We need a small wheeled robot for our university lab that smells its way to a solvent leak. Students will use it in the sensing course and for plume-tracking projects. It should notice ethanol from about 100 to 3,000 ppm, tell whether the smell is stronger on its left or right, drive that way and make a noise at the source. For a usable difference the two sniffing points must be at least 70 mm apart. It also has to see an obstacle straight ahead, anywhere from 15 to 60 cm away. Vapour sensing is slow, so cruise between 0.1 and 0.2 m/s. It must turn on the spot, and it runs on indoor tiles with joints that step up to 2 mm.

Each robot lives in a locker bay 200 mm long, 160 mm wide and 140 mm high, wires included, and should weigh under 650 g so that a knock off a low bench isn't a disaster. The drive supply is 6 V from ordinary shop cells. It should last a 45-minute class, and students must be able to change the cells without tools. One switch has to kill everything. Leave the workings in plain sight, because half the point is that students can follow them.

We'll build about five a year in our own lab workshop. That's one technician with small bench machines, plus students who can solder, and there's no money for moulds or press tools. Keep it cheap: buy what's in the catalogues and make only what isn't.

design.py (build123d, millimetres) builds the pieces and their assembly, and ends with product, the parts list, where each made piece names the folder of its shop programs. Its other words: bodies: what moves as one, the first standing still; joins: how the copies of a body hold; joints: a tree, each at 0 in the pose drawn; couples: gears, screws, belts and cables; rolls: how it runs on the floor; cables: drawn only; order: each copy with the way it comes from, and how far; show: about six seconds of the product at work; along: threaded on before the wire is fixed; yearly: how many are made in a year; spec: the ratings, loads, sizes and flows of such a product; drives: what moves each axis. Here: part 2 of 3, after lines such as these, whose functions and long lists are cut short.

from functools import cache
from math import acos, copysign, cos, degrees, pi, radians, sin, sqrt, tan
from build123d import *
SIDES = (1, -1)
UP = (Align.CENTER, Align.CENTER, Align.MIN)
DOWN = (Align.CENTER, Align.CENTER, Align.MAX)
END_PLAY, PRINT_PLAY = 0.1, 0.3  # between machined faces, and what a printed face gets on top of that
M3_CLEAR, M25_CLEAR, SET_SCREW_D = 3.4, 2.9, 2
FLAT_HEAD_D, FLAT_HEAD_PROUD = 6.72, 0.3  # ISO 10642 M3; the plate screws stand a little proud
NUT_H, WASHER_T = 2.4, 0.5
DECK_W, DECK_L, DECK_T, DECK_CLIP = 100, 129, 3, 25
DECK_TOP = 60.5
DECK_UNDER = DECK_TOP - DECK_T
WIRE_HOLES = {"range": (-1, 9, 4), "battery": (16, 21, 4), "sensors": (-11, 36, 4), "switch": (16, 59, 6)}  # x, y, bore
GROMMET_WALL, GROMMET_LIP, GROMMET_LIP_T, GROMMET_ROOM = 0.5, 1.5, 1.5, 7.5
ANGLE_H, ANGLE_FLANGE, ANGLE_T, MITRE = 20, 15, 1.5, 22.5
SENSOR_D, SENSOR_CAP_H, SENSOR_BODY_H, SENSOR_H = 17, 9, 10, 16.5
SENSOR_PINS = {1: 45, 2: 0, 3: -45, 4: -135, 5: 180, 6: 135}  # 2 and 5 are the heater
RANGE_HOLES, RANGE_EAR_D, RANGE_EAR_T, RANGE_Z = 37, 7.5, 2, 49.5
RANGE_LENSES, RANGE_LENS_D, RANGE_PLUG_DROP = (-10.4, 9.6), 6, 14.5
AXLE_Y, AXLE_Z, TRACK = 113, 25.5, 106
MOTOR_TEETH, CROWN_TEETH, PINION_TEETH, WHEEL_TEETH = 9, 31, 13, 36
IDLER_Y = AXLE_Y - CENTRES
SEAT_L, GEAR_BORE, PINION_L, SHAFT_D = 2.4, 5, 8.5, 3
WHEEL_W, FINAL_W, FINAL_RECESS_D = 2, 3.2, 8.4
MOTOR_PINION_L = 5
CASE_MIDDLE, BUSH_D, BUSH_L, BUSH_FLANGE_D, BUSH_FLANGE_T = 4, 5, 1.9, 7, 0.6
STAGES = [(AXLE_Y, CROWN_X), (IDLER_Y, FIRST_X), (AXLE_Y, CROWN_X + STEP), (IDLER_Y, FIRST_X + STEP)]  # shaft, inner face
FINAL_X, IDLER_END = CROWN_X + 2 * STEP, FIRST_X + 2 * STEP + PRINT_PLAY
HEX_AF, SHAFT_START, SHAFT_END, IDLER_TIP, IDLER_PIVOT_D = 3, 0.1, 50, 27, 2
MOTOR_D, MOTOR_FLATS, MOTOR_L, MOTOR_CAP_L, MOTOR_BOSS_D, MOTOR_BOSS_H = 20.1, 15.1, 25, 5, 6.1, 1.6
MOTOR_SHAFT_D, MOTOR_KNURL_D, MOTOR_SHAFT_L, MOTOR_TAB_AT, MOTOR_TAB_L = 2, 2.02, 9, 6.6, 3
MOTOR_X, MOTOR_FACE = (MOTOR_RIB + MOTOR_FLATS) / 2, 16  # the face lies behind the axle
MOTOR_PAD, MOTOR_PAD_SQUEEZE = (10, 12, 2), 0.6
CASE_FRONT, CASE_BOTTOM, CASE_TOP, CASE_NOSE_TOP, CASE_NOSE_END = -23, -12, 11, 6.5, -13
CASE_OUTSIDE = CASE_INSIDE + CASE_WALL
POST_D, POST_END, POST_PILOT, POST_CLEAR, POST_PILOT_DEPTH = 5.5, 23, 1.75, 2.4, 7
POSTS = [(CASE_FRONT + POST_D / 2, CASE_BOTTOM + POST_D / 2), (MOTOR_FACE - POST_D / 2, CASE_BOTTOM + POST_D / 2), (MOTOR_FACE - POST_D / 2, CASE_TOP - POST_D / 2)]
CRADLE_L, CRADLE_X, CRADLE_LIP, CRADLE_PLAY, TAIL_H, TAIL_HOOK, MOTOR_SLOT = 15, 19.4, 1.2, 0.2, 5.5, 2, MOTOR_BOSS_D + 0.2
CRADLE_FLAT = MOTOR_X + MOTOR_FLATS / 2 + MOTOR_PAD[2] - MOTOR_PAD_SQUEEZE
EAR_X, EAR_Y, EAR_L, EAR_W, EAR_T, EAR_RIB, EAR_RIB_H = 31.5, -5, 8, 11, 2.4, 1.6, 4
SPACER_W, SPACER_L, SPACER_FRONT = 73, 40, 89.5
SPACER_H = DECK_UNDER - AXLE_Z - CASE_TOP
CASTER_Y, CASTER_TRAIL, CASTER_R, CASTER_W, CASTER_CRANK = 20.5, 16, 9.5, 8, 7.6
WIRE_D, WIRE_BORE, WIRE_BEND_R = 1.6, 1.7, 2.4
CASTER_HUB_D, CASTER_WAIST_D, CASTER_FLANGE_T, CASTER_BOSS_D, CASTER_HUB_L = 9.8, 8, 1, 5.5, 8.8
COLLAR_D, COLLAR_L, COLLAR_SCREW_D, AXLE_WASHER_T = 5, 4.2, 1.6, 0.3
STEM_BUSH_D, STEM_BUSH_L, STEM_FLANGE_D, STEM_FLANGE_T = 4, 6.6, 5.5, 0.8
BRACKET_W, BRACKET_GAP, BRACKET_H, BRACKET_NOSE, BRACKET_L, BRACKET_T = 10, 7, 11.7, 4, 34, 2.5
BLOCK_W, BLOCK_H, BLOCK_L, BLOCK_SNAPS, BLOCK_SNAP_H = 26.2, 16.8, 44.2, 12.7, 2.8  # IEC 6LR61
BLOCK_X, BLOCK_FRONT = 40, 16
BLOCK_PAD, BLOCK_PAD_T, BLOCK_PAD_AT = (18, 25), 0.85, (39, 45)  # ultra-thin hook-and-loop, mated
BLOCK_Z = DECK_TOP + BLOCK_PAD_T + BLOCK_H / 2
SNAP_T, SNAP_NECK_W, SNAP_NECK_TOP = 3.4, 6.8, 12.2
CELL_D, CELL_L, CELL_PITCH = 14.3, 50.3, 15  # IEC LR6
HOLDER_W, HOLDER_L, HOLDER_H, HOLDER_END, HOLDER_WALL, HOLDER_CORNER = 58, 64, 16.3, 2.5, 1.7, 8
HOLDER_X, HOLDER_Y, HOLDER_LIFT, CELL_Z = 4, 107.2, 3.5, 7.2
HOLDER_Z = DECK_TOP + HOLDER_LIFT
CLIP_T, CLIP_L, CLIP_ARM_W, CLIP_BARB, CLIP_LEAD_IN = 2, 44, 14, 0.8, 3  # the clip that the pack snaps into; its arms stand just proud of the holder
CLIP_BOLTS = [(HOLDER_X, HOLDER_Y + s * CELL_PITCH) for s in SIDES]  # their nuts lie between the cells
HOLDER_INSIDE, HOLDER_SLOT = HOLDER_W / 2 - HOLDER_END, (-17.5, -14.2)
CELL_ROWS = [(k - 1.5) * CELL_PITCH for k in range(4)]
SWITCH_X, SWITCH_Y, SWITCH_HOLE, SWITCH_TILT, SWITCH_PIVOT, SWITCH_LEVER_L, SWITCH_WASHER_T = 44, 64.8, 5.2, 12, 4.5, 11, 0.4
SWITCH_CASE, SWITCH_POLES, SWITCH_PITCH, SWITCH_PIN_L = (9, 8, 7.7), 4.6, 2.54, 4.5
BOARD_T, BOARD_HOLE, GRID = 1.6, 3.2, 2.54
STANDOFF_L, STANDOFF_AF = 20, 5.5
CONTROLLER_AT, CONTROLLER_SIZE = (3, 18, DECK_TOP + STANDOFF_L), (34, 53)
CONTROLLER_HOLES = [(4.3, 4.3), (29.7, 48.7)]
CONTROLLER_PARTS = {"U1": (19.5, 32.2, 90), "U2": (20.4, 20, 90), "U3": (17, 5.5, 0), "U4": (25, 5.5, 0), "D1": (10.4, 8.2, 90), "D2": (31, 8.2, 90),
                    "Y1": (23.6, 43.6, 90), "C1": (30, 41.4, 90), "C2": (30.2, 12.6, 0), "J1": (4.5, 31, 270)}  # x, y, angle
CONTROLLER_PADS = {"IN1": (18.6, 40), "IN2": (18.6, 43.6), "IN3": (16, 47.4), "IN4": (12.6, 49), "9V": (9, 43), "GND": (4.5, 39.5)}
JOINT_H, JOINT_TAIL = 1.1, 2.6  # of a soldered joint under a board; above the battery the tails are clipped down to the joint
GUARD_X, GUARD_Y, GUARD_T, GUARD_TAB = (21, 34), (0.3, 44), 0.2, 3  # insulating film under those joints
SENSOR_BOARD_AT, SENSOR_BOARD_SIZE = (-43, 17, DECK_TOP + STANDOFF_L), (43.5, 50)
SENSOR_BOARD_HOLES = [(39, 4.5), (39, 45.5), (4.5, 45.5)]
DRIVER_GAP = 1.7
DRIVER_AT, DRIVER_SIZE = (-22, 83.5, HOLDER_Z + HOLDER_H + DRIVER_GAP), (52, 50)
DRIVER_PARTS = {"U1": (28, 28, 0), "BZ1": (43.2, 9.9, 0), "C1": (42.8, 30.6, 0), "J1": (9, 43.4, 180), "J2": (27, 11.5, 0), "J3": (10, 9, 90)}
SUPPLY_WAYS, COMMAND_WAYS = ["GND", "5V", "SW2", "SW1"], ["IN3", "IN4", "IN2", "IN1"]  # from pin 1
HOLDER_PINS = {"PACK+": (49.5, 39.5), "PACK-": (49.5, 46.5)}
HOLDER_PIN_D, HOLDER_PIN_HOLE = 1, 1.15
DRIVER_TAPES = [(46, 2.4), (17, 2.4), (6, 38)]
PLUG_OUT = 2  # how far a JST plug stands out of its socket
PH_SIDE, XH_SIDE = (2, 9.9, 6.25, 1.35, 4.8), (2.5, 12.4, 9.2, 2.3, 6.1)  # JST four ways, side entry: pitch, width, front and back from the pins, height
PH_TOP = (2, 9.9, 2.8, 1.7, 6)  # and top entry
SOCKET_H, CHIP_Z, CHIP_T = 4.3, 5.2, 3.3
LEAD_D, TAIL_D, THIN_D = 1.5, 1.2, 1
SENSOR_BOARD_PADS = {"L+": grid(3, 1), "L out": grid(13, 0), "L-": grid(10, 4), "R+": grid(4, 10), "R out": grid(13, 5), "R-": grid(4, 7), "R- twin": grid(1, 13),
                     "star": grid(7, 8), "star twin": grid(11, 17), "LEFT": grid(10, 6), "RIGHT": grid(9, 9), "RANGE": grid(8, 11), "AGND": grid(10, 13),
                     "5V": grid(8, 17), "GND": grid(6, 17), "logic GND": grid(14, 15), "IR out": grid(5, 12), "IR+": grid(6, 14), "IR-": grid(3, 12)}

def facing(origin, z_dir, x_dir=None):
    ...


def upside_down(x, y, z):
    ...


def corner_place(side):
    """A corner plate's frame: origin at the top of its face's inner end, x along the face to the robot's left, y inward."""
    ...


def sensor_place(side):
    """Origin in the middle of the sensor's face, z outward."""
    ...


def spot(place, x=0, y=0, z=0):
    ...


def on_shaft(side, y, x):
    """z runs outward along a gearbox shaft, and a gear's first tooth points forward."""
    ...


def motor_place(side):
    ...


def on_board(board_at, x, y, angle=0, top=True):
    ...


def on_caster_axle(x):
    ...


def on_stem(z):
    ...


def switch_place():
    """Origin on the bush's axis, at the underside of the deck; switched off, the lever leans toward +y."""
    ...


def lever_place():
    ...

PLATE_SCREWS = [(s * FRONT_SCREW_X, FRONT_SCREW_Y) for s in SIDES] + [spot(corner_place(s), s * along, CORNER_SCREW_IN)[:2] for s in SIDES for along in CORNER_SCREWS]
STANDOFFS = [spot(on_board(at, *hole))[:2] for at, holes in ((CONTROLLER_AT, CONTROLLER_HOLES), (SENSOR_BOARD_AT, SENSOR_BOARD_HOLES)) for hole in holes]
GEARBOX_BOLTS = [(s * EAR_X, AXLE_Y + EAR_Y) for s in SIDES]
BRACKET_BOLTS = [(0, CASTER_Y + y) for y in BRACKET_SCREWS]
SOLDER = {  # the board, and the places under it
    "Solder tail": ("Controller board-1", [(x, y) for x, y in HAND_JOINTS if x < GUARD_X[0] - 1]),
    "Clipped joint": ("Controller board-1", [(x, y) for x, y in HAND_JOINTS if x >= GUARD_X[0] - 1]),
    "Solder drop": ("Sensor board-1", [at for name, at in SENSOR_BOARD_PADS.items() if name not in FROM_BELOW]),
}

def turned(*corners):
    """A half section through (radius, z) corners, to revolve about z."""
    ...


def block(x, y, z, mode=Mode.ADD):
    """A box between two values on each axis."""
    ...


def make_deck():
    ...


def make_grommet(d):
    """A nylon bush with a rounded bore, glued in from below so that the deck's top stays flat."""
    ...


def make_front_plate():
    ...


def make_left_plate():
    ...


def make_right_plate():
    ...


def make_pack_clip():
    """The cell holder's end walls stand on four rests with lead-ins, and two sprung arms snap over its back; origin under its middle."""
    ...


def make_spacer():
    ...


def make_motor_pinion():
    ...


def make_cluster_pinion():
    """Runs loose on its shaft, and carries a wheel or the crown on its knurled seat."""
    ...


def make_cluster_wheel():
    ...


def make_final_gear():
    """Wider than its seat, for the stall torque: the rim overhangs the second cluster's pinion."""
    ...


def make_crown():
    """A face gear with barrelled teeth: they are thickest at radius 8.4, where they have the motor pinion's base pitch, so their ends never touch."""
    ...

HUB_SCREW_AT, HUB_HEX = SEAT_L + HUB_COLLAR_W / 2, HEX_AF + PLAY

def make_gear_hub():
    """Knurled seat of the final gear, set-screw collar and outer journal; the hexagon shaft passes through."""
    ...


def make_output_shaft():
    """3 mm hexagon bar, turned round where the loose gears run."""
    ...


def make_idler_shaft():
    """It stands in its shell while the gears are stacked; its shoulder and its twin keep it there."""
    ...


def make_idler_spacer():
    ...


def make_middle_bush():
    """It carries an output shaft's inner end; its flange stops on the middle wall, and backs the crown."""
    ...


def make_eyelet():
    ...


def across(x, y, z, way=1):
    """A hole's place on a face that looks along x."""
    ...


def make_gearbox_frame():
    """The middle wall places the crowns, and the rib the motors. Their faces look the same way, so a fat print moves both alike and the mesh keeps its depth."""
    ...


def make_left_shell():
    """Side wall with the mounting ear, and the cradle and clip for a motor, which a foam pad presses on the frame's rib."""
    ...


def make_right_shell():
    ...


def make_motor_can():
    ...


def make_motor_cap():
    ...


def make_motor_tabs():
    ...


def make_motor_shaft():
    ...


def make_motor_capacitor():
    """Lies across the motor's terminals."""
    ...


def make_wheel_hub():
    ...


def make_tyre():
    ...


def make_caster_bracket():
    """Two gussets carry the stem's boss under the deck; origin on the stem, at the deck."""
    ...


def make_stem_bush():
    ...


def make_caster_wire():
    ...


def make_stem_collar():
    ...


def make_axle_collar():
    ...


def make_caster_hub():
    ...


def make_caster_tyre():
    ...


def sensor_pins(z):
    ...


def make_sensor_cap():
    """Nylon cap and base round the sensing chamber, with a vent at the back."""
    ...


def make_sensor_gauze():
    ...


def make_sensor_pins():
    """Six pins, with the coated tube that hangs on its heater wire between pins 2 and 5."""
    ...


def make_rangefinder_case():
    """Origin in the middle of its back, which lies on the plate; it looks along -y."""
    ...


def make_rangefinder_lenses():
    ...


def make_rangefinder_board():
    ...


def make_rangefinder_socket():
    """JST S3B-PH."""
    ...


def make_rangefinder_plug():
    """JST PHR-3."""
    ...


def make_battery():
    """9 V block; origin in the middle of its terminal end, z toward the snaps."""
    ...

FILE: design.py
def make_snap_contacts():
    with BuildPart() as contacts:
        with Locations((BLOCK_SNAPS / 2, 0, BLOCK_SNAP_H)):
            Cylinder(2.9, BLOCK_SNAP_H - 0.4, align=DOWN)
        with Locations((-BLOCK_SNAPS / 2, 0, BLOCK_SNAP_H)):
            Cylinder(4.1, BLOCK_SNAP_H - 0.4, align=DOWN)
            with Locations((0, 0, -0.3)):
                Cylinder(2.88, BLOCK_SNAP_H, align=DOWN, mode=Mode.SUBTRACT)
        with Locations((0, 0, BLOCK_SNAP_H)):  # rivets, which take the leads
            with GridLocations(BLOCK_SNAPS, 0, 2, 1):
                Cylinder(1, 0.7, align=UP)
    return contacts.part


def make_snap_cap():
    """A padded vinyl cover with a welded rim; the leads leave by its neck."""
    with BuildPart() as cap:
        with BuildSketch(Plane.XY.offset(BLOCK_SNAP_H)):
            RectangleRounded(BLOCK_W, BLOCK_H - 0.6, 7.5)
            with Locations((-1, 0)):
                Rectangle(SNAP_NECK_W, SNAP_NECK_TOP, align=(Align.CENTER, Align.MIN))
            with Locations((-1, BLOCK_H / 2 - 1)):
                Trapezoid(SNAP_NECK_W + 5, 2.5, 45, align=(Align.CENTER, Align.MIN))
        extrude(amount=0.8)
        with BuildSketch(Plane.XY.offset(BLOCK_SNAP_H)):
            RectangleRounded(BLOCK_W - 1.6, BLOCK_H - 2.2, 6.8)
        extrude(amount=SNAP_T)
        fillet(cap.edges().group_by(Axis.Z)[-1], SNAP_T - 0.9)
        with Locations(Location((-1, SNAP_NECK_TOP, BLOCK_SNAP_H + 0.4), (90, 0, 0))):
            Cylinder(SNAP_NECK_W / 2 - 0.9, SNAP_NECK_TOP - 3, arc_size=180, align=(Align.CENTER, Align.MIN, Align.MIN))
        with BuildSketch(Plane.XY.offset(BLOCK_SNAP_H + 0.5)):  # room for the leads
            Polygon((-8, -1.5), (8, -1.5), (8, 1.5), (1, 5.5), (0.6, 7), (0.6, SNAP_NECK_TOP), (-2.6, SNAP_NECK_TOP), (-2.6, 7), (-3, 5.5), (-8, 1.5), align=None)
        extrude(amount=LEAD_D + 0.1, mode=Mode.SUBTRACT)
        with Locations((0, 0, BLOCK_SNAP_H)):
            with GridLocations(BLOCK_SNAPS, 0, 2, 1):
                Cylinder(1, 0.5, align=UP, mode=Mode.SUBTRACT)
    return cap.part


def make_cell():
    with BuildPart() as cell:
        Cylinder(CELL_D / 2, CELL_L - 1.2, align=UP)
        fillet(cell.edges().filter_by(GeomType.CIRCLE), 0.5)
        Cylinder(2.55, CELL_L, align=UP)
    return cell.part


CELL_START = HOLDER_INSIDE - 0.5 - CELL_L  # the plus pole lies on a rivet, the minus pole on a spring


def make_cell_holder():
    """A tray for four AA cells, lying open side down."""
    outer = HOLDER_W / 2
    with BuildPart() as holder:
        Box(HOLDER_W, HOLDER_L, HOLDER_H, align=UP)
        fillet(holder.edges().filter_by(Axis.X).group_by(Axis.Z)[0], HOLDER_CORNER)
        fillet(holder.edges().filter_by(Axis.X).group_by(Axis.Z)[-1], 1.2)
        block((-HOLDER_INSIDE, HOLDER_INSIDE), (HOLDER_WALL - HOLDER_L / 2, HOLDER_L / 2 - HOLDER_WALL), (0, CELL_Z + CELL_D / 2), Mode.SUBTRACT)
        with Locations(*[(0, k * CELL_PITCH, CELL_Z + CELL_D / 2) for k in (-1, 0, 1)]):  # ribs between the cells
            Box(2 * HOLDER_INSIDE, 1.2, 4.5, align=DOWN)
        with Locations(*[Location((s * outer, y, CELL_Z), (0, s * 90, 0)) for s in SIDES for y in CELL_ROWS[s > 0:]]):
            CounterBoreHole(1, 4.2, 1, HOLDER_END)
        with Locations(across(HOLDER_INSIDE, CELL_ROWS[0], CELL_Z)):
            Hole(1, 1.5)
        with Locations(across(outer, 14, 13), across(outer, 17.2, 13)):
            Hole(1.3, HOLDER_END)
        block((HOLDER_INSIDE, outer), HOLDER_SLOT, (4.2, 12.3), Mode.SUBTRACT)
        with BuildSketch(Plane.XY.offset(HOLDER_H - 1.5)):  # parting line
            Rectangle(HOLDER_W, HOLDER_L)
            Rectangle(HOLDER_W - 0.3, HOLDER_L - 0.3, mode=Mode.SUBTRACT)
        extrude(amount=0.25, mode=Mode.SUBTRACT)
    return holder.part


def make_holder_contacts():
    """Rivets and cone springs at the cells' ends, and the two pins that carry the driver board."""
    with BuildPart() as contacts:
        for k, y in enumerate(CELL_ROWS):
            for s in SIDES:
                spring = (s > 0) == (k % 2 == 0)
                with Locations(Location((s * HOLDER_INSIDE, y, CELL_Z), (0, -s * 90, 0))):
                    if spring:
                        Cone(4, 2.5, HOLDER_INSIDE + CELL_START, align=UP)
                    else:
                        Cylinder(3.3, 1.1, align=UP)
                        with Locations((0, 0, 0.5)):  # the cell's plus pole sits in this cup, where the spring keeps it
                            Cylinder(2.6, 1, align=UP, mode=Mode.SUBTRACT)
                    Cylinder(1, 1.5, align=DOWN)
                if s < 0 or k > 0:
                    with Locations(Location((s * (HOLDER_W / 2 - 1), y, CELL_Z), (0, s * 90, 0))):
                        Cylinder(3.8 if k == 1 else 2.5, 0.8, align=UP)
                        with Locations((0, 0, 0.3)):
                            Cylinder(2.2 if k == 1 else 0.9, 0.5, align=UP, mode=Mode.SUBTRACT)
                        with PolarLocations(3.8 if k == 1 else 2.5, 5):  # its rim splits as it is set
                            Box(1.2, 1.2, 0.8, rotation=(0, 0, 45), align=UP, mode=Mode.SUBTRACT)
        with Locations(Location((HOLDER_INSIDE + 0.8, sum(HOLDER_SLOT) / 2, CELL_Z - 1), (90, 0, 0))):  # the first spring's link, in its slot
            Cylinder(0.35, HOLDER_SLOT[1] - HOLDER_SLOT[0])
        with Locations(*[(DRIVER_AT[0] + x - HOLDER_X, DRIVER_AT[1] + y - HOLDER_Y, HOLDER_H) for x, y in HOLDER_PINS.values()]):
            Cylinder(HOLDER_PIN_D, DRIVER_GAP, align=UP)
            Cylinder(HOLDER_PIN_D / 2, DRIVER_GAP + BOARD_T + 1.5, align=UP)
    return contacts.part


def make_pad(width, length, thickness):
    with BuildPart() as pad:
        Box(width, length, thickness, align=UP)
    return pad.part


def make_switch_case():
    """Origin on the bush's axis, at the underside of the deck."""
    with BuildPart() as case:
        with Locations((0, 0, -0.4)):
            Box(*SWITCH_CASE[:2], SWITCH_CASE[2] - 0.4, align=DOWN)
        with Locations((0, 0, -SWITCH_CASE[2])):  # ribs below the frame's tabs
            with GridLocations(SWITCH_PITCH, SWITCH_CASE[1] + 0.3, 3, 2):
                Box(1, 0.3, 1.6, align=UP)
    return case.part


def make_switch_bush():
    """Steel frame, threaded bush and terminals."""
    width, length, height = SWITCH_CASE
    with BuildPart() as bush:
        Box(width - 2.4, length + 0.6, height - 2, align=DOWN)
        with Locations((0, 0, -0.4)):
            Box(width, length, height, align=DOWN, mode=Mode.SUBTRACT)
        with Locations((0, 0, 2 - height)):  # each side plate ends in two tabs
            Box(0.8, length + 0.6, 1.8, align=UP, mode=Mode.SUBTRACT)
        Cylinder(2.5, 6, align=UP)
        with Locations((0, 0, SWITCH_PIVOT - 1.9)):
            Cylinder(1.85, 6, align=UP, mode=Mode.SUBTRACT)
        with Locations((0, 0, -height)):
            with GridLocations(SWITCH_POLES, SWITCH_PITCH, 2, 3):
                Box(1.4, 0.6, SWITCH_PIN_L, align=DOWN)
    return bush.part


def make_switch_lever():
    with BuildPart() as lever:
        Sphere(1.8)
        Cylinder(1, SWITCH_LEVER_L, align=UP)
    return lever.part


def make_switch_cap():
    with BuildPart() as cap:
        with Locations((0, 0, 4)):
            Cylinder(1.8, 9, align=UP)
        fillet(cap.edges().sort_by(Axis.Z)[-1], 1.5)
        Cylinder(0.9, SWITCH_LEVER_L, align=UP, mode=Mode.SUBTRACT)
    return cap.part


# ---------------------------------------------------------------- boards and their larger parts
def bare_board(size, holes, d=BOARD_HOLE):
    with BuildPart() as board:
        Box(*size, BOARD_T, align=Align.MIN)
        with Locations(*holes):
            Hole(d / 2)
    return board.part


def make_controller_board():
    return bare_board(CONTROLLER_SIZE, CONTROLLER_HOLES)


def make_sensor_board():
    return bare_board(SENSOR_BOARD_SIZE, SENSOR_BOARD_HOLES)


def make_driver_board():
    return bare_board(DRIVER_SIZE, HOLDER_PINS.values(), HOLDER_PIN_HOLE)


def make_chip_socket(pins):
    with BuildPart() as socket:
        Box(4 * GRID, pins / 2 * GRID, SOCKET_H, align=UP)
        with Locations((0, 0, 1.6)):
            Box(1.6, pins / 2 * GRID, SOCKET_H, align=UP, mode=Mode.SUBTRACT)
    return socket.part


def make_chip(pins):
    length = pins / 2 * GRID - 1
    with BuildPart() as chip:
        with Locations((0, 0, CHIP_Z)):
            Box(2.5 * GRID, length, CHIP_T, align=UP)
        chamfer(chip.edges().group_by(Axis.Z)[-1] + chip.edges().group_by(Axis.Z)[0], 0.3)
        with Locations((0, length / 2, CHIP_Z + CHIP_T)):  # notch at pin 1
            Hole(0.8, 0.8)
    return chip.part


def make_chip_legs(pins):
    with BuildPart() as legs:
        with Locations((0, 0, CHIP_Z + CHIP_T / 2)):
            with GridLocations(3 * GRID, GRID, 2, pins // 2):
                Box(0.3, 1.3, CHIP_Z + CHIP_T / 2 - SOCKET_H, align=DOWN)
            with GridLocations(2.75 * GRID, GRID, 2, pins // 2):
                Box(0.25 * GRID, 1.3, 0.3, align=DOWN)
    return legs.part


def make_buzzer():
    with BuildPart() as buzzer:
        Cylinder(8.5, 9, align=UP)
        fillet(buzzer.edges().sort_by(Axis.Z)[-1], 0.7)
        with Locations((0, 0, 9)):
            Hole(1.2, 2)
    return buzzer.part


def make_bulk_capacitor():
    with BuildPart() as capacitor:
        with Locations(across(0, 0, 2.4)):
            Cylinder(2.4, 10)
        fillet(capacitor.edges().filter_by(GeomType.CIRCLE), 0.7)
        with Locations(across(0, 0, 2.4)):
            Cylinder(0.3, 15.6)
        with GridLocations(15, 0, 2, 1):
            Cylinder(0.28, 2.4, align=UP)
    return capacitor.part


def make_dipped_part(length, width, height):
    """A resonator or ceramic capacitor in a dipped coat."""
    with BuildPart() as part:
        Box(length, width, height, align=UP)
        fillet(part.edges().filter_by(Axis.Z) + part.edges().group_by(Axis.Z)[-1], 0.4 * width)
    return part.part


def make_lamp():
    with BuildPart() as lamp:
        Cylinder(1.5, 4.4, align=UP)
        fillet(lamp.edges().sort_by(Axis.Z)[-1], 1.4)
        Cylinder(1.9, 0.8, align=UP)
    return lamp.part


def make_to92():
    with BuildPart() as part:
        with BuildSketch():
            Circle(2.6)
            with Locations((0, -1.6)):
                Rectangle(6, 3, align=(Align.CENTER, Align.MAX), mode=Mode.SUBTRACT)
        extrude(amount=4.8)
    return part.part


def make_side_socket(pitch, width, front, back, height):
    """JST S4B-PH-K or S4B-XH-A, open toward -y; origin in the middle of its pins."""
    with BuildPart() as socket:
        block((-width / 2, width / 2), (-front, back), (0, height))
        block((0.55 - width / 2, width / 2 - 0.55), (-front, -back), (0.6, height - 0.6), Mode.SUBTRACT)
        block((-pitch, pitch), (-front, 4 - front), (height - 0.6, height), Mode.SUBTRACT)  # keyway
    return socket.part


def make_side_plug(pitch, width, front, back, height):
    """JST PHR-4 or XHP-4."""
    end = -front - PLUG_OUT
    with BuildPart() as plug:
        block((0.54 - width / 2, width / 2 - 0.54), (-front, -back), (0.6, height - 0.6))
        block((0.05 - width / 2, width / 2 - 0.05), (end, -front), (0.2, height - 0.2))
        block((0.2 - pitch, pitch - 0.2), (end, 3.8 - front), (height - 0.6, height))
    return plug.part


def make_top_socket(pitch, width, front, back, height):
    """JST B4B-PH-K; origin in the middle of its pins."""
    with BuildPart() as socket:
        block((-width / 2, width / 2), (-front, back), (0, height))
        block((0.55 - width / 2, width / 2 - 0.55), (0.5 - front, back - 0.5), (1.2, height), Mode.SUBTRACT)
        block((-pitch, pitch), (back - 0.5, back), (height - 4, height), Mode.SUBTRACT)  # keyway
    return socket.part


def make_top_plug(pitch, width, front, back, height):
    """JST PHR-4."""
    end = height + PLUG_OUT
    with BuildPart() as plug:
        block((0.54 - width / 2, width / 2 - 0.54), (0.5 - front, back - 0.5), (1.2, height))
        block((0.05 - width / 2, width / 2 - 0.05), (0.1 - front, back - 0.1), (height, end))
        block((0.2 - pitch, pitch - 0.2), (back - 0.5, back), (height - 3.8, end))
    return plug.part


def make_joint(tail):
    """The soldered end of a leg, under a board."""
    with BuildPart() as joint:
        Cone(0.3, 0.45, JOINT_H, align=DOWN)
        Cylinder(0.25, tail, align=DOWN)
    return joint.part


def make_solder_drop():
    """The soldered end of a lead, under the sensor board."""
    with BuildPart() as drop:
        Cone(0.3, 0.85, JOINT_TAIL, align=DOWN)
        with Locations((0, 0, -JOINT_H)):
            Sphere(JOINT_H - 0.05)
    return drop.part


def make_board_guard():
    """Stuck to the board by its front tab, and on the joints that lie above the battery."""
    start, end = GUARD_Y
    ridge = [(start, 0), (start + GUARD_TAB, 0), (start + GUARD_TAB + JOINT_H, -JOINT_H), (end, -JOINT_H)]
    with BuildPart() as guard:
        with BuildSketch(Plane.YZ.offset(GUARD_X[0])):
            Polygon(*ridge, *[(y, z - GUARD_T) for y, z in reversed(ridge)], align=None)
        extrude(amount=GUARD_X[1] - GUARD_X[0])
    return guard.part


def make_sleeve(d, bore, length, bulge=0):
    """Heat-shrink tube, along z from 0; it swells over a soldered joint."""
    with BuildPart() as sleeve:
        with BuildSketch(Plane.XZ):
            with BuildLine():
                if bulge:
                    Spline((d / 2, 0), (d / 2 + bulge, length / 2), (d / 2, length), tangents=((0, 1), (0, 1)))
                else:
                    Line((d / 2, 0), (d / 2, length))
                Polyline((d / 2, length), (bore / 2, length), (bore / 2, 0), (d / 2, 0))
            make_face()
        revolve(axis=Axis.Z)
    return sleeve.part


# ---------------------------------------------------------------- fasteners, bought
def shank(d, length, tip):
    return [(0, -length), (d / 2 - tip, -length), (d / 2, tip - length)]


def hexagon_socket(across_flats, z):
    with BuildSketch(Plane.XY.offset(z)) as socket:
        RegularPolygon(across_flats / 2, 6, major_radius=False)
    return socket.sketch


def make_flat_screw(length):
    """ISO 10642 M3."""
    with BuildPart() as screw:
        revolve(turned(*shank(3, length, 0.3), (1.5, 1.5 - FLAT_HEAD_D / 2), (FLAT_HEAD_D / 2, 0), (0, 0)), Axis.Z)
        extrude(hexagon_socket(2, 0), -1.3, mode=Mode.SUBTRACT)
    return screw.part


def make_round_screw(d, length, head_d, head_h, edge, key=None, tip=0.3):
    """A button, cap or pan head: with a hexagon socket for that key, or else a cross recess."""
    with BuildPart() as screw:
        revolve(turned(*shank(d, length, tip), (d / 2, 0), (head_d / 2, 0), (head_d / 2, head_h), (0, head_h)), Axis.Z)
        fillet(screw.edges().filter_by(GeomType.CIRCLE).sort_by(Axis.Z)[-1], edge)
        if key:
            extrude(hexagon_socket(key, head_h), -0.6 * head_h, mode=Mode.SUBTRACT)
        else:
            with Locations((0, 0, head_h)):
                for turn in (0, 90):
                    Box(0.5 * head_d, 0.2 * d, 0.6 * head_h, rotation=(0, 0, turn), align=DOWN, mode=Mode.SUBTRACT)
    return screw.part


def make_set_screw(d, length):
    """ISO 4026."""
    with BuildPart() as screw:
        revolve(turned(*shank(d, length, d / 8), (d / 2, 0), (0, 0)), Axis.Z)
        extrude(hexagon_socket(round(0.45 * d, 1), 0), -0.8, mode=Mode.SUBTRACT)
    return screw.part


def make_nut(d, across_flats, height):
    flats, corner, edge = across_flats / 2, across_flats / sqrt(3) + 0.01, 0.06 * across_flats
    with BuildPart() as nut:
        extrude(hexagon_socket(across_flats, 0), height)
        revolve(turned((d / 2, 0), (flats - 0.05, 0), (corner, edge), (corner, height - edge), (flats - 0.05, height), (d / 2, height)), Axis.Z, mode=Mode.INTERSECT)
    return nut.part


def make_lock_nut(d, across_flats, height, overall):
    """ISO 10511, with its nylon ring."""
    with BuildPart() as nut:
        add(make_nut(d, across_flats, height))
        revolve(turned((d / 2, height), (0.475 * across_flats, height), (0.4 * across_flats, overall), (d / 2, overall)), Axis.Z)
    return nut.part


def make_standoff():
    """Tapped M3 right through."""
    with BuildPart() as standoff:
        Cylinder(0.59 * STANDOFF_AF, STANDOFF_L, align=UP)
        chamfer(standoff.edges().filter_by(GeomType.CIRCLE), 0.08 * STANDOFF_AF)
        with BuildSketch():
            RegularPolygon(STANDOFF_AF / 2, 6, major_radius=False, rotation=30)
        extrude(amount=STANDOFF_L, mode=Mode.INTERSECT)
        Hole(1.5)
    return standoff.part


def make_washer(bore, d, thickness):
    with BuildPart() as washer:
        Cylinder(d / 2, thickness, align=UP)
        Hole(bore / 2)
    return washer.part


# ---------------------------------------------------------------- wiring
ABOVE, BELOW, AHEAD, BEHIND, LEFT, RIGHT = (0, 0, 1), (0, 0, -1), (0, -1, 0), (0, 1, 0), (1, 0, 0), (-1, 0, 0)
COLOURS = {"red": "#e0302a plastic", "black": "#18181a plastic", "white": "#efece4 plastic", "green": "#0f7a4a plastic", "purple": "#6f2f86 plastic",
           "yellow": "#f0c81e plastic", "blue": "#2a9ad0 plastic", "brown": "#8a4228 plastic", "orange": "#f07a28 plastic", "bare": "tinned"}
SLEEVE_SIZES = {"Splice sleeve": (3.8, 3.2, 18, 0.5), "Red sleeve": (3.8, 3.2, 15, 0.2), "Blue sleeve": (3.9, 3.3, 15, 0), "Pin sleeve": (2.8, 1.7, 9, 0), "White sleeve": (2.5, 1.7, 7, 0)}


def sensor_pin(side, number, depth=SENSOR_H):
    x, y, _ = sensor_pins(0)[number - 1]
    return spot(sensor_place(side), x, y, -depth)


WIRED_PINS = [(1, n) for n in SENSOR_PINS] + [(-1, n) for n in (2, 4, 5)]  # side, pin
SLEEVES = {  # one end, and a point on the way to the other
    "Splice sleeve": [((28.5, 29, 115.5), (11, 34, 114.5))],
    "Red sleeve": [((8, 66, 108.5), (-2, 79, 106.5)), ((8, 61, 105), (-1, 72, 103)), ((14, 47, 41), (12, 61, 37.5)), ((5, 60, 47.5), (7, 46, 44.5))],
    "Blue sleeve": [((-55, 29, 72.5), (-50, 34, 66)), ((8, 149.5, 57), (8, 156.5, 39.5))],
    "Pin sleeve": [(sensor_pin(s, n, SENSOR_H - 3), sensor_pin(s, n, SENSOR_H)) for s, n in WIRED_PINS],
    "White sleeve": [((-26, 23, 70.5), (-29, 29, 71)), ((-22, 25, 69), (-25, 31, 69.5)), ((-25, 24, 74), (-29, 30, 74)), ((15, 47, 46.5), (15, 54, 44.5))],
}


def sleeve_place(name, k):
    start, toward = SLEEVES[name][k]
    return facing(start, Vector(toward) - Vector(start))


def via(name, k, beside=0, start=0, end=1):
    """A lead's way along a sleeve, between two shares of its length."""
    place, length = sleeve_place(name, k), SLEEVE_SIZES[name][2]
    way = tuple(place.z_axis.direction * (1 if end > start else -1))
    return [(spot(place, beside, 0, share * length), way) for share in (start, end)]


def deck_hole(name, way, dx=0, dy=0):
    x, y, _ = WIRE_HOLES[name]
    return [((x + dx, y + dy, z), way) for z in (DECK_UNDER - GROMMET_LIP_T, DECK_TOP)[::way[2]]]


def switch_hole(k, way):
    """Six leads pass this hole in a ring."""
    return deck_hole("switch", way, 1.8 * cos(k * pi / 3), 1.8 * sin(k * pi / 3))


def sensor_pad(name, way, top=True):
    return spot(on_board(SENSOR_BOARD_AT, *SENSOR_BOARD_PADS[name], top=top)), way


def control_pad(name, way, top=True):
    return spot(on_board(CONTROLLER_AT, *CONTROLLER_PADS[name], top=top)), way


def top_way(board_at, at, k):
    """A lead goes down into way k of a top-entry plug, counted from 0."""
    pitch, *_, height = PH_TOP
    return spot(on_board(board_at, *at), (k - 1.5) * pitch, -0.5, height + PLUG_OUT), BELOW


def side_way(ref, sizes, k):
    """Where a lead leaves way k of a side-entry plug on the driver board."""
    pitch, _, front, _, height = sizes
    return spot(on_board(DRIVER_AT, *DRIVER_PARTS[ref]), (k - 1.5) * pitch, -front - PLUG_OUT, height / 2)


def signal_way(k):
    return top_way(CONTROLLER_AT, CONTROLLER_PARTS["J1"], 3 - k)


def command_way(name):
    return top_way(DRIVER_AT, DRIVER_PARTS["J3"], COMMAND_WAYS.index(name))


def supply_way(name):
    return side_way("J2", XH_SIDE, SUPPLY_WAYS.index(name)), (0, -1, 0.4)


def switch_pin(pole, k, way):
    return spot(switch_place(), pole * SWITCH_POLES / 2, k * SWITCH_PITCH, 1 - SWITCH_CASE[2] - SWITCH_PIN_L), way


def snap_lead(side):
    """From a contact of the snap up through its neck."""
    y, neck = BLOCK_FRONT - BLOCK_SNAP_H - 1.3, BLOCK_X - 1 + 0.8 * side
    return [((BLOCK_X + side * BLOCK_SNAPS / 2, y, BLOCK_Z), (-side, 0, 0.3)), ((neck, y, BLOCK_Z + 7), ABOVE), ((neck, y + 0.1, BLOCK_Z + SNAP_NECK_TOP), (0.3 * side, 0.3, 1))]


def lead(colour, *points, d=LEAD_D):
    """A wire on the chassis through points, some of them with the way it runs there."""
    rounded = lambda v: [round(c, 2) for c in v]
    return {"d": d, "finish": COLOURS[colour], "through": [["chassis", *map(rounded, p if len(p) == 2 else [p])] for p in points]}


def into_sensor(side, number):
    return via("Pin sleeve", WIRED_PINS.index((side, number)), start=1, end=1 / 3)


def pin_links(side):
    """Bare links: pins 1 and 3 take the heater's 5 V, and pin 6 joins pin 4."""
    depth = SENSOR_BODY_H + 2
    return [lead("bare", *[sensor_pin(side, n, depth) for n in (1, 2, 3)], d=0.4),
            lead("bare", sensor_pin(side, 4, depth), spot(sensor_place(side), -2.2, 0, -depth), sensor_pin(side, 6, depth), d=0.4)]


def motor_leads(side, ways):
    """From two ways of the motor plug, down behind the holder and through the blue sleeve to a motor's upper and lower terminal."""
    rear, tab = HOLDER_Y + HOLDER_L / 2, MOTOR_L + MOTOR_TAB_L - 1
    x = side * MOTOR_X
    ends = [[(spot(motor_place(side), MOTOR_TAB_AT, 0, -tab), (0, -0.5, -1))] if side > 0 else [(1, 158.5, 35), (spot(motor_place(side), MOTOR_TAB_AT, 0, -tab), (-1, -0.4, -0.2))],
            [(5 + x / 3, 161.5, 31), (2 + x * 0.75, 161.5, 22.5), (spot(motor_place(side), -MOTOR_TAB_AT, 0, -tab), AHEAD)]]
    leads = []
    for k, behind, end in zip(ways, (-0.6, 0.6), ends):
        x, y, z = side_way("J1", PH_SIDE, k - 1)
        sleeve = [((p[0] + 0.6 * side, p[1] + behind, p[2]), way) for p, way in via("Blue sleeve", 1)]
        leads.append(lead("purple", ((x, y, z), BEHIND), (x, rear + 1.5, z - 3.5), (x + 3, rear + 3.5, z - 11), (x / 2 + 7, rear + 6, 66), *sleeve, *end, d=TAIL_D))
    return leads


def range_lead(colour, k, pad, *middle):
    x = 2 * (k - 1)
    return lead(colour, ((x, -4.6, RANGE_Z - RANGE_PLUG_DROP), (0, 1, -0.8)), ((x, -1, RANGE_Z - RANGE_PLUG_DROP - 1.2), BEHIND), (x, 5, 38), (x - 1, 9, 49),
                *deck_hole("range", ABOVE, k - 1, 0), *middle, sensor_pad(pad, ABOVE, top=False), d=THIN_D)


# Rails
#   9 V, 25 mA: block battery, red lead, switch pole 1, white lead, 0.1 A resettable fuse and diode on the controller board, whose 78L05 gives the logic its 5 V.
#   6 V, 0.8 A running, 1.4 A with both wheels held, and up to 2.8 A for moments on flat cells: four AA cells, holder pins, 2 A resettable fuse,
#     supply plug (3 A), two white leads through switch pole 2, driver board.
#   3.3 V, 2 A at most: TPS62132 step-down converter (3 A, from 3 V up) on the driver board, for the bridges and their buffer.
#   5 V, 0.38 A: MT3608 booster and LT1129 on the driver board, for the buzzer and, by the supply plug, both heaters and the rangefinder.
#   Ground: the sensor board is the star. The battery reaches it by the splice, the driver board by the supply plug,
#     and the controller by a soldered black lead as well as by the signal plug.
# Loads
#   Motors, 3 V and 0.54 A at rated torque: DRV8411 (from 1.65 V up, 4 A peak a bridge), which chops each at 1 A and then loses 0.9 W in all; motor plug, a purple pair each.
#     Its four inputs come from the PIC by the leads in red sleeves, the command plug and a 74HC4050 buffer.
#   Vapour sensors: red 5 V, green to a 10 k load, return black (left) or purple and white (right); read on converter channels 0 and 1.
#   The left one has a tail on each pin, spliced to those three under the deck.
#   Rangefinder: red, black and yellow; read on channel 2. The toggle cuts both supplies, and is the stop.
# For new cells the supply, command and motor plugs are drawn, and the pack comes away with its board.
# Each lead ends at its pad, plug, terminal or the middle of its splice
CABLES = [
    lead("red", *snap_lead(-1), (33.5, 14, 84.8), (26, 14.5, 82), (20, 15.5, 75.5), (16.5, 19, 67), *deck_hole("battery", BELOW), (17.5, 24.5, 51), (24.5, 35.5, 51), (32, 42, 44.5), (40.5, 51, 43.5),
         (45, 58.5, 42.3), (45.3, 64.3, 42.8), switch_pin(1, 0, (0, 0.5, 1))),
    lead("white", switch_pin(1, 1, BEHIND), (42, 73.5, 43.5), (36, 72, 38.5), (26.5, 67.5, 38), (19, 61.5, 47.5), *switch_hole(1, ABOVE), (13.5, 61, 70), control_pad("9V", ABOVE, top=False)),
    lead("black", *snap_lead(1), (42.5, 16.5, 85), (50, 26.5, 85), (52, 34, 83.5), (47.5, 37.5, 80), (41, 33.5, 79), (39, 23, 82), (39, 17.5, 89), (40.5, 17, 97), (39, 19.5, 105), (35.5, 23.5, 111.5),
         *via("Splice sleeve", 0, end=0.5)),
    lead("purple", *via("Splice sleeve", 0, 0.8, 0.5), (3, 35.5, 112), (-7, 37, 111.4), (-19, 36.5, 108.5), (-27, 36, 100), (-27.5, 37, 92), sensor_pad("star", BELOW)),
    lead("white", *via("Splice sleeve", 0, -0.8, 0.5), (2, 42, 114.6), (-5, 52, 113), (-7, 58, 106), (-11, 61.5, 96), sensor_pad("star twin", BELOW)),

    lead("white", sensor_pad("LEFT", ABOVE), (-19, 36, 94), (-16, 41, 104), (-6, 45, 108), (4.5, 45.8, 101), signal_way(0)),
    lead("white", sensor_pad("RIGHT", ABOVE), (-20, 42.5, 95), (-16, 45, 104), (-6, 47.5, 107), (4, 48, 100.5), signal_way(1)),
    lead("white", sensor_pad("RANGE", ABOVE), (-20, 47.5, 95), (-13, 49, 103), (-4, 50, 104.5), (4.5, 50.2, 99), signal_way(2)),
    lead("white", sensor_pad("AGND", ABOVE), (-15, 52.3, 94), (-10, 52.5, 101), (-2, 52.7, 102.5), (4.5, 52.4, 97.5), signal_way(3)),
    lead("black", sensor_pad("logic GND", BELOW, top=False), (0.7, 57.3, 75), control_pad("GND", ABOVE, top=False)),

    lead("black", control_pad("IN1", ABOVE), (22.3, 57, 95), (18, 59, 105), *via("Red sleeve", 0, 0.8), (-6.5, 87.5, 104.5), (-10.5, 94, 98.5), command_way("IN1")),
    lead("red", control_pad("IN2", ABOVE), (20.5, 60.5, 95), (15, 61, 105), *via("Red sleeve", 0, -0.8), (-8, 86, 103.5), (-11, 92, 97.5), command_way("IN2")),
    lead("purple", control_pad("IN3", ABOVE), (19, 64, 93), (15, 58.5, 101.5), *via("Red sleeve", 1, 0.8), (-5.5, 79.5, 99.5), (-10.5, 87, 96), command_way("IN3")),
    lead("white", control_pad("IN4", ABOVE), (16.5, 65, 91.5), (14.5, 57, 99.5), *via("Red sleeve", 1, -0.8), (-8, 80.5, 101.5), (-11, 89.3, 97.5), command_way("IN4")),

    lead("white", supply_way("SW1"), (10.5, 79, 90), (13.5, 74.5, 88), (15.5, 73, 80), (16, 68.5, 72), (17.5, 61, 66), *switch_hole(0, BELOW), (23, 58, 49.5), (34, 57.5, 46.5), (40.5, 59, 46.3),
         switch_pin(-1, 0, (0.4, 0.9, 0))),
    lead("white", supply_way("SW2"), (8, 79, 90.5), (11, 74.5, 88.5), (13, 73, 80), (12.5, 69, 72), (14, 62.5, 66), *switch_hole(2, BELOW), (21, 63, 49), (33, 63.5, 46.5), switch_pin(-1, 1, LEFT)),
    *[lead("white", supply_way(pad), (x, 79, 90), (x - 8, y, 92), (1.5 * x - 20, y - 6, 90), sensor_pad(pad, BELOW)) for pad, x, y in (("5V", 2, 72), ("GND", -1.5, 74))],

    lead("red", sensor_pad("L+", ABOVE), (-26, 22, 92.5), (-16, 23, 95.5), (-6, 27, 92.5), (0.5, 31, 87), (2, 33.5, 79), (7, 42, 74), (13.5, 55, 68.5), *switch_hole(3, BELOW),
         (19.5, 68.5, 44.5), (8, 72, 42), *via("Red sleeve", 3, end=0.5)),
    lead("green", sensor_pad("L out", ABOVE), (-9.5, 19.5, 92), (-4, 21.5, 96), (1, 24.5, 93), (1, 27.5, 85), (2.5, 30.5, 78.5), (8, 40, 75), (16.5, 53, 71.5), *switch_hole(5, BELOW),
         (16, 62.5, 49), (14.5, 67.5, 44), (12.5, 66.5, 39), *via("Red sleeve", 2, 0, 1, 0.5)),
    lead("black", sensor_pad("L-", ABOVE), (-19.5, 28, 92), (-17, 28.5, 98.5), (-10, 29.5, 100.5), (-2, 33, 97), (1.5, 36, 88), (2, 37, 79), (7, 45, 71.5), (14.5, 55, 66), *switch_hole(4, BELOW),
         (17, 58.5, 52), (28, 67.5, 45.5), (20, 65.5, 35), *via("White sleeve", 3, 0, 1, 0.5)),
    lead("red", *via("Red sleeve", 3, 0, 0.5), (12.5, 36.5, 45), (21.5, 32, 45.5), *into_sensor(1, 2), d=TAIL_D),
    lead("brown", *via("Red sleeve", 3, 1, 0.5), (15.5, 38, 47), (23, 32.5, 50), *into_sensor(1, 1), d=TAIL_D),
    lead("orange", *via("Red sleeve", 3, -1, 0.5), (9.5, 34.5, 43), (22, 31, 42), *into_sensor(1, 3), d=TAIL_D),
    lead("blue", *via("Red sleeve", 2, -0.7, 0.5, 0), (13, 38, 43), (15, 29, 43.5), *into_sensor(1, 4), d=TAIL_D),
    lead("purple", *via("Red sleeve", 2, 0.7, 0.5, 0), (15, 38, 46), (16, 29, 50), *into_sensor(1, 6), d=TAIL_D),
    lead("yellow", *via("White sleeve", 3, 0, 0.5, 0), (15, 38, 51), (14, 28, 48.5), *into_sensor(1, 5), d=TAIL_D),

    lead("red", sensor_pad("R+", ABOVE), (-26, 44, 90.5), (-17, 43, 92), (-7, 42, 91), (1, 41, 86), (1.5, 40.5, 80), (-4.5, 39, 72.5), (-10.5, 37, 66), *deck_hole("sensors", BELOW, 0, 0.9),
         (-12.5, 33.5, 49), *into_sensor(-1, 2)),

    lead("green", sensor_pad("R out", ABOVE), (-9, 32, 90), (-4, 29, 94.5), (2.5, 27, 90.5), (1, 26.5, 79.5), (-4.5, 31, 72), (-10.5, 34, 66), *deck_hole("sensors", BELOW, 0, -0.9),
         (-15.5, 35.5, 49), (-22, 35, 44), *into_sensor(-1, 4)),
    lead("purple", sensor_pad("R-", ABOVE), (-33.5, 35, 92), (-41, 32, 95), (-50, 30, 93), (-54.5, 28.5, 86), (-56.5, 27, 78), *via("Blue sleeve", 0, 0.8, end=0.5)),
    lead("white", sensor_pad("R- twin", ABOVE), (-41, 49, 93), (-46.5, 42, 97.5), (-50, 35, 92), (-53, 30, 84), (-55.5, 28, 77.5), *via("Blue sleeve", 0, -0.8, end=0.5)),
    lead("white", *via("Blue sleeve", 0, 0, 0.5), (-44, 44, 61.5), (-50.5, 53, 62.5), (-55.5, 53, 53), (-46, 45.5, 47), (-31.5, 41, 46.5), *into_sensor(-1, 5)),
    *pin_links(-1),

    range_lead("yellow", 0, "IR out", (-5.5, 9.5, 65), (-13, 14, 67), (-21, 18, 69), *via("White sleeve", 0), (-30, 42, 73)),
    range_lead("black", 1, "IR-", (-4, 10, 66), (-11, 15, 69.5), (-19, 19, 73), *via("White sleeve", 2), (-33.5, 42, 74.5)),
    range_lead("red", 2, "IR+", (-2.5, 12.5, 65.5), (-11, 16.5, 67), (-17, 20, 68.5), *via("White sleeve", 1), (-26.5, 47, 72)),
    *motor_leads(1, (1, 2)), *motor_leads(-1, (3, 4)),
]

if __name__ == "__main__":
    pinion, cluster_wheel, final_gear = make_cluster_pinion(), make_cluster_wheel(), make_final_gear()
    m3_nut, m3_washer, flat_screw = make_nut(3, 5.5, NUT_H), make_washer(3.2, 7, WASHER_T), make_flat_screw(8)
    tyre, wheel_hub, shaft, gear_hub, crown, motor_pinion = make_tyre(), make_wheel_hub(), make_output_shaft(), make_gear_hub(), make_crown(), make_motor_pinion()
    gauze, socket_16, chip_16, legs_16 = make_sensor_gauze(), make_chip_socket(16), make_chip(16), make_chip_legs(16)
    drop, tail, clipped = make_solder_drop(), make_joint(JOINT_TAIL), make_joint(JOINT_H)
    gearbox, bracket = Location((0, AXLE_Y, AXLE_Z)), Location((0, CASTER_Y, DECK_UNDER))
    rangefinder, holder = Location((0, 0, RANGE_Z)), Location((HOLDER_X, HOLDER_Y, HOLDER_Z))
    battery, switch, lever = Location((BLOCK_X, BLOCK_FRONT, BLOCK_Z), (90, 0, 0)), switch_place(), lever_place()
    hubs = [facing((s * FINAL_X, AXLE_Y, AXLE_Z), (s, 0, 0), (0, s, 0)) for s in SIDES]  # set screws point down
    boss, ear = DECK_UNDER - BRACKET_H, AXLE_Z + CASE_TOP - EAR_T
    stem_collars, axle_collar = [on_stem(boss - STEM_FLANGE_T - COLLAR_L), on_stem(boss + STEM_BUSH_L + END_PLAY)], on_caster_axle(CASTER_HUB_L / 2 + END_PLAY)
    in_collar = across(WIRE_D / 2 + 2, 0, COLLAR_L / 2)
    control = {ref: on_board(CONTROLLER_AT, *at) for ref, at in CONTROLLER_PARTS.items()}
    drive = {ref: on_board(DRIVER_AT, *at) for ref, at in DRIVER_PARTS.items()}
    sleeves = lambda name: [sleeve_place(name, k) * make_sleeve(*SLEEVE_SIZES[name]) for k in range(len(SLEEVES[name]))]
    assembly = Compound(children=[
        Location((0, 0, DECK_UNDER)) * make_deck(),  # Deck-1
        *[Location((x, y, DECK_UNDER)) * make_grommet(d) for x, y, d in WIRE_HOLES.values() if d == 4],  # Small grommet
        *[Location((x, y, DECK_UNDER)) * make_grommet(d) for x, y, d in WIRE_HOLES.values() if d == 6],  # Large grommet
        Location((0, 0, DECK_UNDER)) * make_front_plate(),  # Front plate-1
        corner_place(1) * make_left_plate(),  # Left plate-1
        corner_place(-1) * make_right_plate(),  # Right plate-1
        *[Location((x, y, DECK_TOP + FLAT_HEAD_PROUD)) * flat_screw for x, y in PLATE_SCREWS],  # Plate screw
        *[upside_down(x, y, DECK_UNDER - ANGLE_T) * m3_washer for x, y in PLATE_SCREWS],  # Plate spring washer
        *[upside_down(x, y, DECK_UNDER - ANGLE_T - WASHER_T) * m3_nut for x, y in PLATE_SCREWS],  # Plate nut
        *[sensor_place(s) * make_sensor_cap() for s in SIDES],  # Vapour sensor
        *[sensor_place(s) * gauze for s in SIDES],  # Sensor gauze
        *[sensor_place(s) * make_sensor_pins() for s in SIDES],  # Sensor pins
        rangefinder * make_rangefinder_case(),  # Rangefinder-1
        rangefinder * make_rangefinder_lenses(),  # Rangefinder lenses-1
        rangefinder * make_rangefinder_board(),  # Rangefinder tab-1
        rangefinder * make_rangefinder_socket(),  # Rangefinder socket-1
        rangefinder * make_rangefinder_plug(),  # Rangefinder plug-1
        *[Location((s * RANGE_HOLES / 2, -RANGE_EAR_T, RANGE_Z), (90, 0, 0)) * make_round_screw(3, 8, 5.7, 1.65, 1.4, key=2) for s in SIDES],  # Rangefinder screw
        *[Location((s * RANGE_HOLES / 2, ANGLE_T, RANGE_Z), (-90, 0, 0)) * make_lock_nut(3, 5.5, NUT_H, 4) for s in SIDES],  # Rangefinder nut

        Location((0, SPACER_FRONT, DECK_UNDER - SPACER_H)) * make_spacer(),  # Spacer-1
        gearbox * make_gearbox_frame(),  # Gearbox frame-1
        gearbox * make_left_shell(),  # Left shell-1
        gearbox * make_right_shell(),  # Right shell-1
        *[gearbox * Location((s * POST_END, y, z), (0, s * 90, 0)) * make_round_screw(2.2, 16, 4.2, 1.8, 1, tip=0.8) for s in SIDES for y, z in POSTS],  # Case screw
        *[upside_down(x, y, ear - 2 * WASHER_T) * make_round_screw(3, 30, 5.5, 3, 0.3, key=2.5) for x, y in GEARBOX_BOLTS],  # Gearbox bolt
        *[upside_down(x, y, ear) * m3_washer for x, y in GEARBOX_BOLTS],  # Gearbox washer
        *[upside_down(x, y, ear - WASHER_T) * m3_washer for x, y in GEARBOX_BOLTS],  # Gearbox spring washer
        *[Location((x, y, DECK_TOP), (0, 0, 30)) * m3_nut for x, y in GEARBOX_BOLTS],  # Gearbox nut
        *[facing((s * CASE_MIDDLE / 2, AXLE_Y, AXLE_Z), (-s, 0, 0)) * make_middle_bush() for s in SIDES],  # Middle bush
        *[facing((s * CASE_OUTSIDE, AXLE_Y, AXLE_Z), (-s, 0, 0)) * make_eyelet() for s in SIDES],  # Eyelet
        *[on_shaft(s, IDLER_Y, 0) * make_idler_shaft() for s in SIDES],  # Idler shaft
        *[on_shaft(s, IDLER_Y, CASE_MIDDLE / 2) * make_idler_spacer() for s in SIDES],  # Idler spacer
        *[gearbox * across(s * CRADLE_FLAT, MOTOR_FACE + CRADLE_L - MOTOR_PAD[1] / 2, 0, -s) * make_pad(*MOTOR_PAD) for s in SIDES],  # Motor pad
        *[motor_place(s) * make_motor_can() for s in SIDES],  # Motor
        *[motor_place(s) * make_motor_cap() for s in SIDES],  # Motor end cap
        *[motor_place(s) * make_motor_tabs() for s in SIDES],  # Motor terminals
        *[motor_place(s) * make_motor_shaft() for s in SIDES],  # Motor shaft
        *[motor_place(s) * make_motor_capacitor() for s in SIDES],  # Motor capacitor
        *[motor_place(s) * Location((0, 0, MOTOR_SHAFT_L - MOTOR_PINION_L), (0, 0, s * 90)) * motor_pinion for s in SIDES],  # Motor pinion
        *[on_shaft(s, *STAGES[0]) * crown for s in SIDES],  # Crown
        *[on_shaft(s, *stage) * pinion for stage in STAGES for s in SIDES],  # Cluster pinion
        *[on_shaft(s, y, x + SEAT_L - WHEEL_W) * Rotation(0, 0, 180 / WHEEL_TEETH * (y == IDLER_Y)) * cluster_wheel for y, x in STAGES[1:] for s in SIDES],  # Cluster wheel
        *[on_shaft(s, AXLE_Y, FINAL_X + SEAT_L - FINAL_W) * final_gear for s in SIDES],  # Final gear
        *[place * gear_hub for place in hubs],  # Gear hub
        *[place * Location((0, -HEX_AF / 2 - 3, HUB_SCREW_AT), (90, 0, 0)) * make_set_screw(SET_SCREW_D, 3) for place in hubs],  # Hub set screw
        *[on_shaft(s, AXLE_Y, SHAFT_START) * shaft for s in SIDES],  # Output shaft
        *[on_shaft(s, AXLE_Y, TRACK / 2) * wheel_hub for s in SIDES],  # Wheel hub
        *[facing((s * TRACK / 2, AXLE_Y, AXLE_Z), (1, 0, 0), (0, 0, 1)) * tyre for s in SIDES],  # Tyre

        bracket * make_caster_bracket(),  # Caster bracket-1
        *[upside_down(x, y, DECK_UNDER - BRACKET_T - WASHER_T) * make_round_screw(2.5, 12, 4.5, 2.5, 0.25, key=2) for x, y in BRACKET_BOLTS],  # Bracket screw
        *[upside_down(x, y, DECK_UNDER - BRACKET_T) * make_washer(2.7, 6, WASHER_T) for x, y in BRACKET_BOLTS],  # Bracket washer
        *[Location((x, y, DECK_TOP)) * make_lock_nut(2.5, 5, 2, 2.75) for x, y in BRACKET_BOLTS],  # Bracket nut
        on_stem(boss) * make_stem_bush(),  # Stem bush-1
        Location((0, CASTER_Y, 0)) * make_caster_wire(),  # Caster wire-1
        *[place * make_stem_collar() for place in stem_collars],  # Stem collar
        *[place * in_collar * make_set_screw(SET_SCREW_D, 2) for place in stem_collars],  # Stem set screw
        axle_collar * make_axle_collar(),  # Axle collar-1
        axle_collar * in_collar * make_set_screw(COLLAR_SCREW_D, 2),  # Axle set screw-1
        on_caster_axle(-CASTER_HUB_L / 2 - END_PLAY - AXLE_WASHER_T) * make_washer(WIRE_BORE, 4, AXLE_WASHER_T),  # Axle washer-1
        on_caster_axle(0) * make_caster_hub(),  # Caster hub-1
        on_caster_axle(0) * make_caster_tyre(),  # Caster tyre-1

        switch * make_switch_case(),  # Power switch-1
        switch * make_switch_bush(),  # Switch bush-1
        lever * make_switch_lever(),  # Switch lever-1
        lever * make_switch_cap(),  # Switch cap-1
        switch * Location((0, 0, DECK_T)) * make_washer(SWITCH_HOLE, 7.5, SWITCH_WASHER_T),  # Switch washer-1
        Location((SWITCH_X, SWITCH_Y, DECK_TOP + SWITCH_WASHER_T)) * make_nut(5, 7, 1.6),  # Switch nut-1
        Location((*BLOCK_PAD_AT, DECK_TOP)) * make_pad(*BLOCK_PAD, BLOCK_PAD_T / 2),  # Battery hooks-1
        Location((*BLOCK_PAD_AT, DECK_TOP + BLOCK_PAD_T / 2)) * make_pad(*BLOCK_PAD, BLOCK_PAD_T / 2),  # Battery loops-1
        battery * make_battery(),  # Battery-1
        battery * make_snap_contacts(),  # Snap contacts-1
        battery * make_snap_cap(),  # Battery snap-1
        Location((HOLDER_X, HOLDER_Y, DECK_TOP)) * make_pack_clip(),  # Pack clip-1
        *[upside_down(x, y, DECK_UNDER) * flat_screw for x, y in CLIP_BOLTS],  # Clip screw
        *[Location((x, y, DECK_TOP + CLIP_T)) * m3_washer for x, y in CLIP_BOLTS],  # Clip spring washer
        *[Location((x, y, DECK_TOP + CLIP_T + WASHER_T)) * m3_nut for x, y in CLIP_BOLTS],  # Clip nut
        holder * make_cell_holder(),  # Cell holder-1
        holder * make_holder_contacts(),  # Holder contacts-1
        *[holder * Location((0, y, CELL_Z), (0, 90 if k % 2 else -90, 0)) * Location((0, 0, CELL_START)) * make_cell() for k, y in enumerate(CELL_ROWS)],  # Cell

        *[Location((x, y, DECK_TOP), (0, 0, 30)) * make_standoff() for x, y in STANDOFFS],  # Standoff
        *[Location((x, y, DECK_TOP + 1.2)) * make_sleeve(7.1, 6.3, STANDOFF_L - 1.8) for x, y in STANDOFFS[2:]],  # Post sleeve
        *[upside_down(x, y, DECK_UNDER) * flat_screw for x, y in STANDOFFS],  # Standoff screw
        *[Location((x, y, DECK_TOP + STANDOFF_L + BOARD_T)) * make_round_screw(3, 6, 5.6, 2.4, 1.4) for x, y in STANDOFFS],  # Board screw
        Location(SENSOR_BOARD_AT) * make_sensor_board(),  # Sensor board-1
        *[on_board(SENSOR_BOARD_AT, x, y, top=False) * drop for x, y in SOLDER["Solder drop"][1]],  # Solder drop
        Location(CONTROLLER_AT) * make_controller_board(),  # Controller board-1
        *[on_board(CONTROLLER_AT, x, y, top=False) * tail for x, y in SOLDER["Solder tail"][1]],  # Solder tail
        *[on_board(CONTROLLER_AT, x, y, top=False) * clipped for x, y in SOLDER["Clipped joint"][1]],  # Clipped joint
        Location(CONTROLLER_AT) * make_board_guard(),  # Board guard-1
        control["U1"] * make_chip_socket(18),  # Microcontroller socket-1
        control["U1"] * make_chip(18),  # Microcontroller-1
        control["U1"] * make_chip_legs(18),  # Microcontroller legs-1
        control["U2"] * socket_16,  # Converter socket-1
        control["U2"] * chip_16,  # Converter-1
        control["U2"] * legs_16,  # Converter legs-1
        control["U3"] * make_to92(),  # Logic regulator-1
        control["U4"] * make_to92(),  # Reset chip-1
        *[control[ref] * make_lamp() for ref in ("D1", "D2")],  # Lamp
        control["Y1"] * make_dipped_part(8.4, 3.4, 7.2),  # Resonator-1
        *[control[ref] * make_dipped_part(4, 2.6, 5) for ref in ("C1", "C2")],  # Bypass capacitor
        control["J1"] * make_top_socket(*PH_TOP),  # Signal socket-1
        control["J1"] * make_top_plug(*PH_TOP),  # Signal plug-1
        *[on_board(DRIVER_AT, x, y, top=False) * Location((0, 0, -DRIVER_GAP)) * make_pad(11, 4.4, DRIVER_GAP) for x, y in DRIVER_TAPES],  # Board tape
        Location(DRIVER_AT) * make_driver_board(),  # Driver board-1
        drive["U1"] * socket_16,  # Motor driver socket-1
        drive["U1"] * chip_16,  # Motor driver-1
        drive["U1"] * legs_16,  # Motor driver legs-1
        drive["BZ1"] * make_buzzer(),  # Buzzer-1
        drive["C1"] * make_bulk_capacitor(),  # Bulk capacitor-1
        drive["J1"] * make_side_socket(*PH_SIDE),  # Motor socket-1
        drive["J1"] * make_side_plug(*PH_SIDE),  # Motor plug-1
        drive["J2"] * make_side_socket(*XH_SIDE),  # Supply socket-1
        drive["J2"] * make_side_plug(*XH_SIDE),  # Supply plug-1
        drive["J3"] * make_top_socket(*PH_TOP),  # Command socket-1
        drive["J3"] * make_top_plug(*PH_TOP),  # Command plug-1
        *sleeves("Splice sleeve"),  # Splice sleeve
        *sleeves("Red sleeve"),  # Red sleeve
        *sleeves("Blue sleeve"),  # Blue sleeve
        *sleeves("Pin sleeve"),  # Pin sleeve
        *sleeves("White sleeve"),  # White sleeve
    ])


def made(folder, material, finish):
    return {"folder": folder, "material": material, "finish": finish}


def bought(name, material, finish, grams, **more):
    return {"bought": name, "material": material, "finish": finish, "grams": grams, **more}


def thread(male, d, pitch, start, end):
    return {"male": male, "d": d, "pitch": pitch, "from": [0, 0, start], "to": [0, 0, end]}


def copies(name, first, last=None):
    return [f"{name}-{k}" for k in range(first, (last or first) + 1)]


def put(what, way=None, travel=25, **more):
    return {"put": [what] if isinstance(what, str) else what, **({"from": list(way), "travel": travel} if way else {}), **more}


def group(name, *steps):
    return {"group": name, "steps": list(steps)}


def hinge(name, on, at, axis, **more):
    return {"name": name, "type": "hinge", "on": on, "moves": name, "at": list(at), "axis": list(axis), **more}


PAIRS = [(1, 1, "left"), (2, -1, "right")]  # copy, side, name
GROMMETS = [*copies("Small grommet", 1, 3), "Large grommet-1"]
CLUSTERS = ["crown", "first cluster", "second cluster", "third cluster"]
MOTOR = "small brushed DC motor 130, 3 V, 12000 rpm, knurled shaft"
WHEEL = "off-road model wheel with tyre, 51 x 30, push fit on a 3 mm hexagon shaft"
TAIL_WHEEL = "model aircraft tail wheel 19 x 8, aluminium hub, bore 1.7"
TGS822 = "Figaro TGS 822 vapour sensor, heater 5 V 0.66 W"
GP2D12 = "Sharp GP2D12 infrared rangefinder 5 V 33 mA"
TOGGLE = "subminiature toggle switch M5, on-on, DPDT, 3 A 28 V"
BATTERY = "alkaline block battery PP3, 9 V 0.55 Ah, 47 x 26.2 x 16.8"
SNAP = "9 V battery snap, vinyl, with leads"
HOLDER = "battery holder 4 x AA, 6 V, with board pins"
TOP_SOCKET = "JST B4B-PH-K socket, top entry, 2 mm pitch, 2 A"
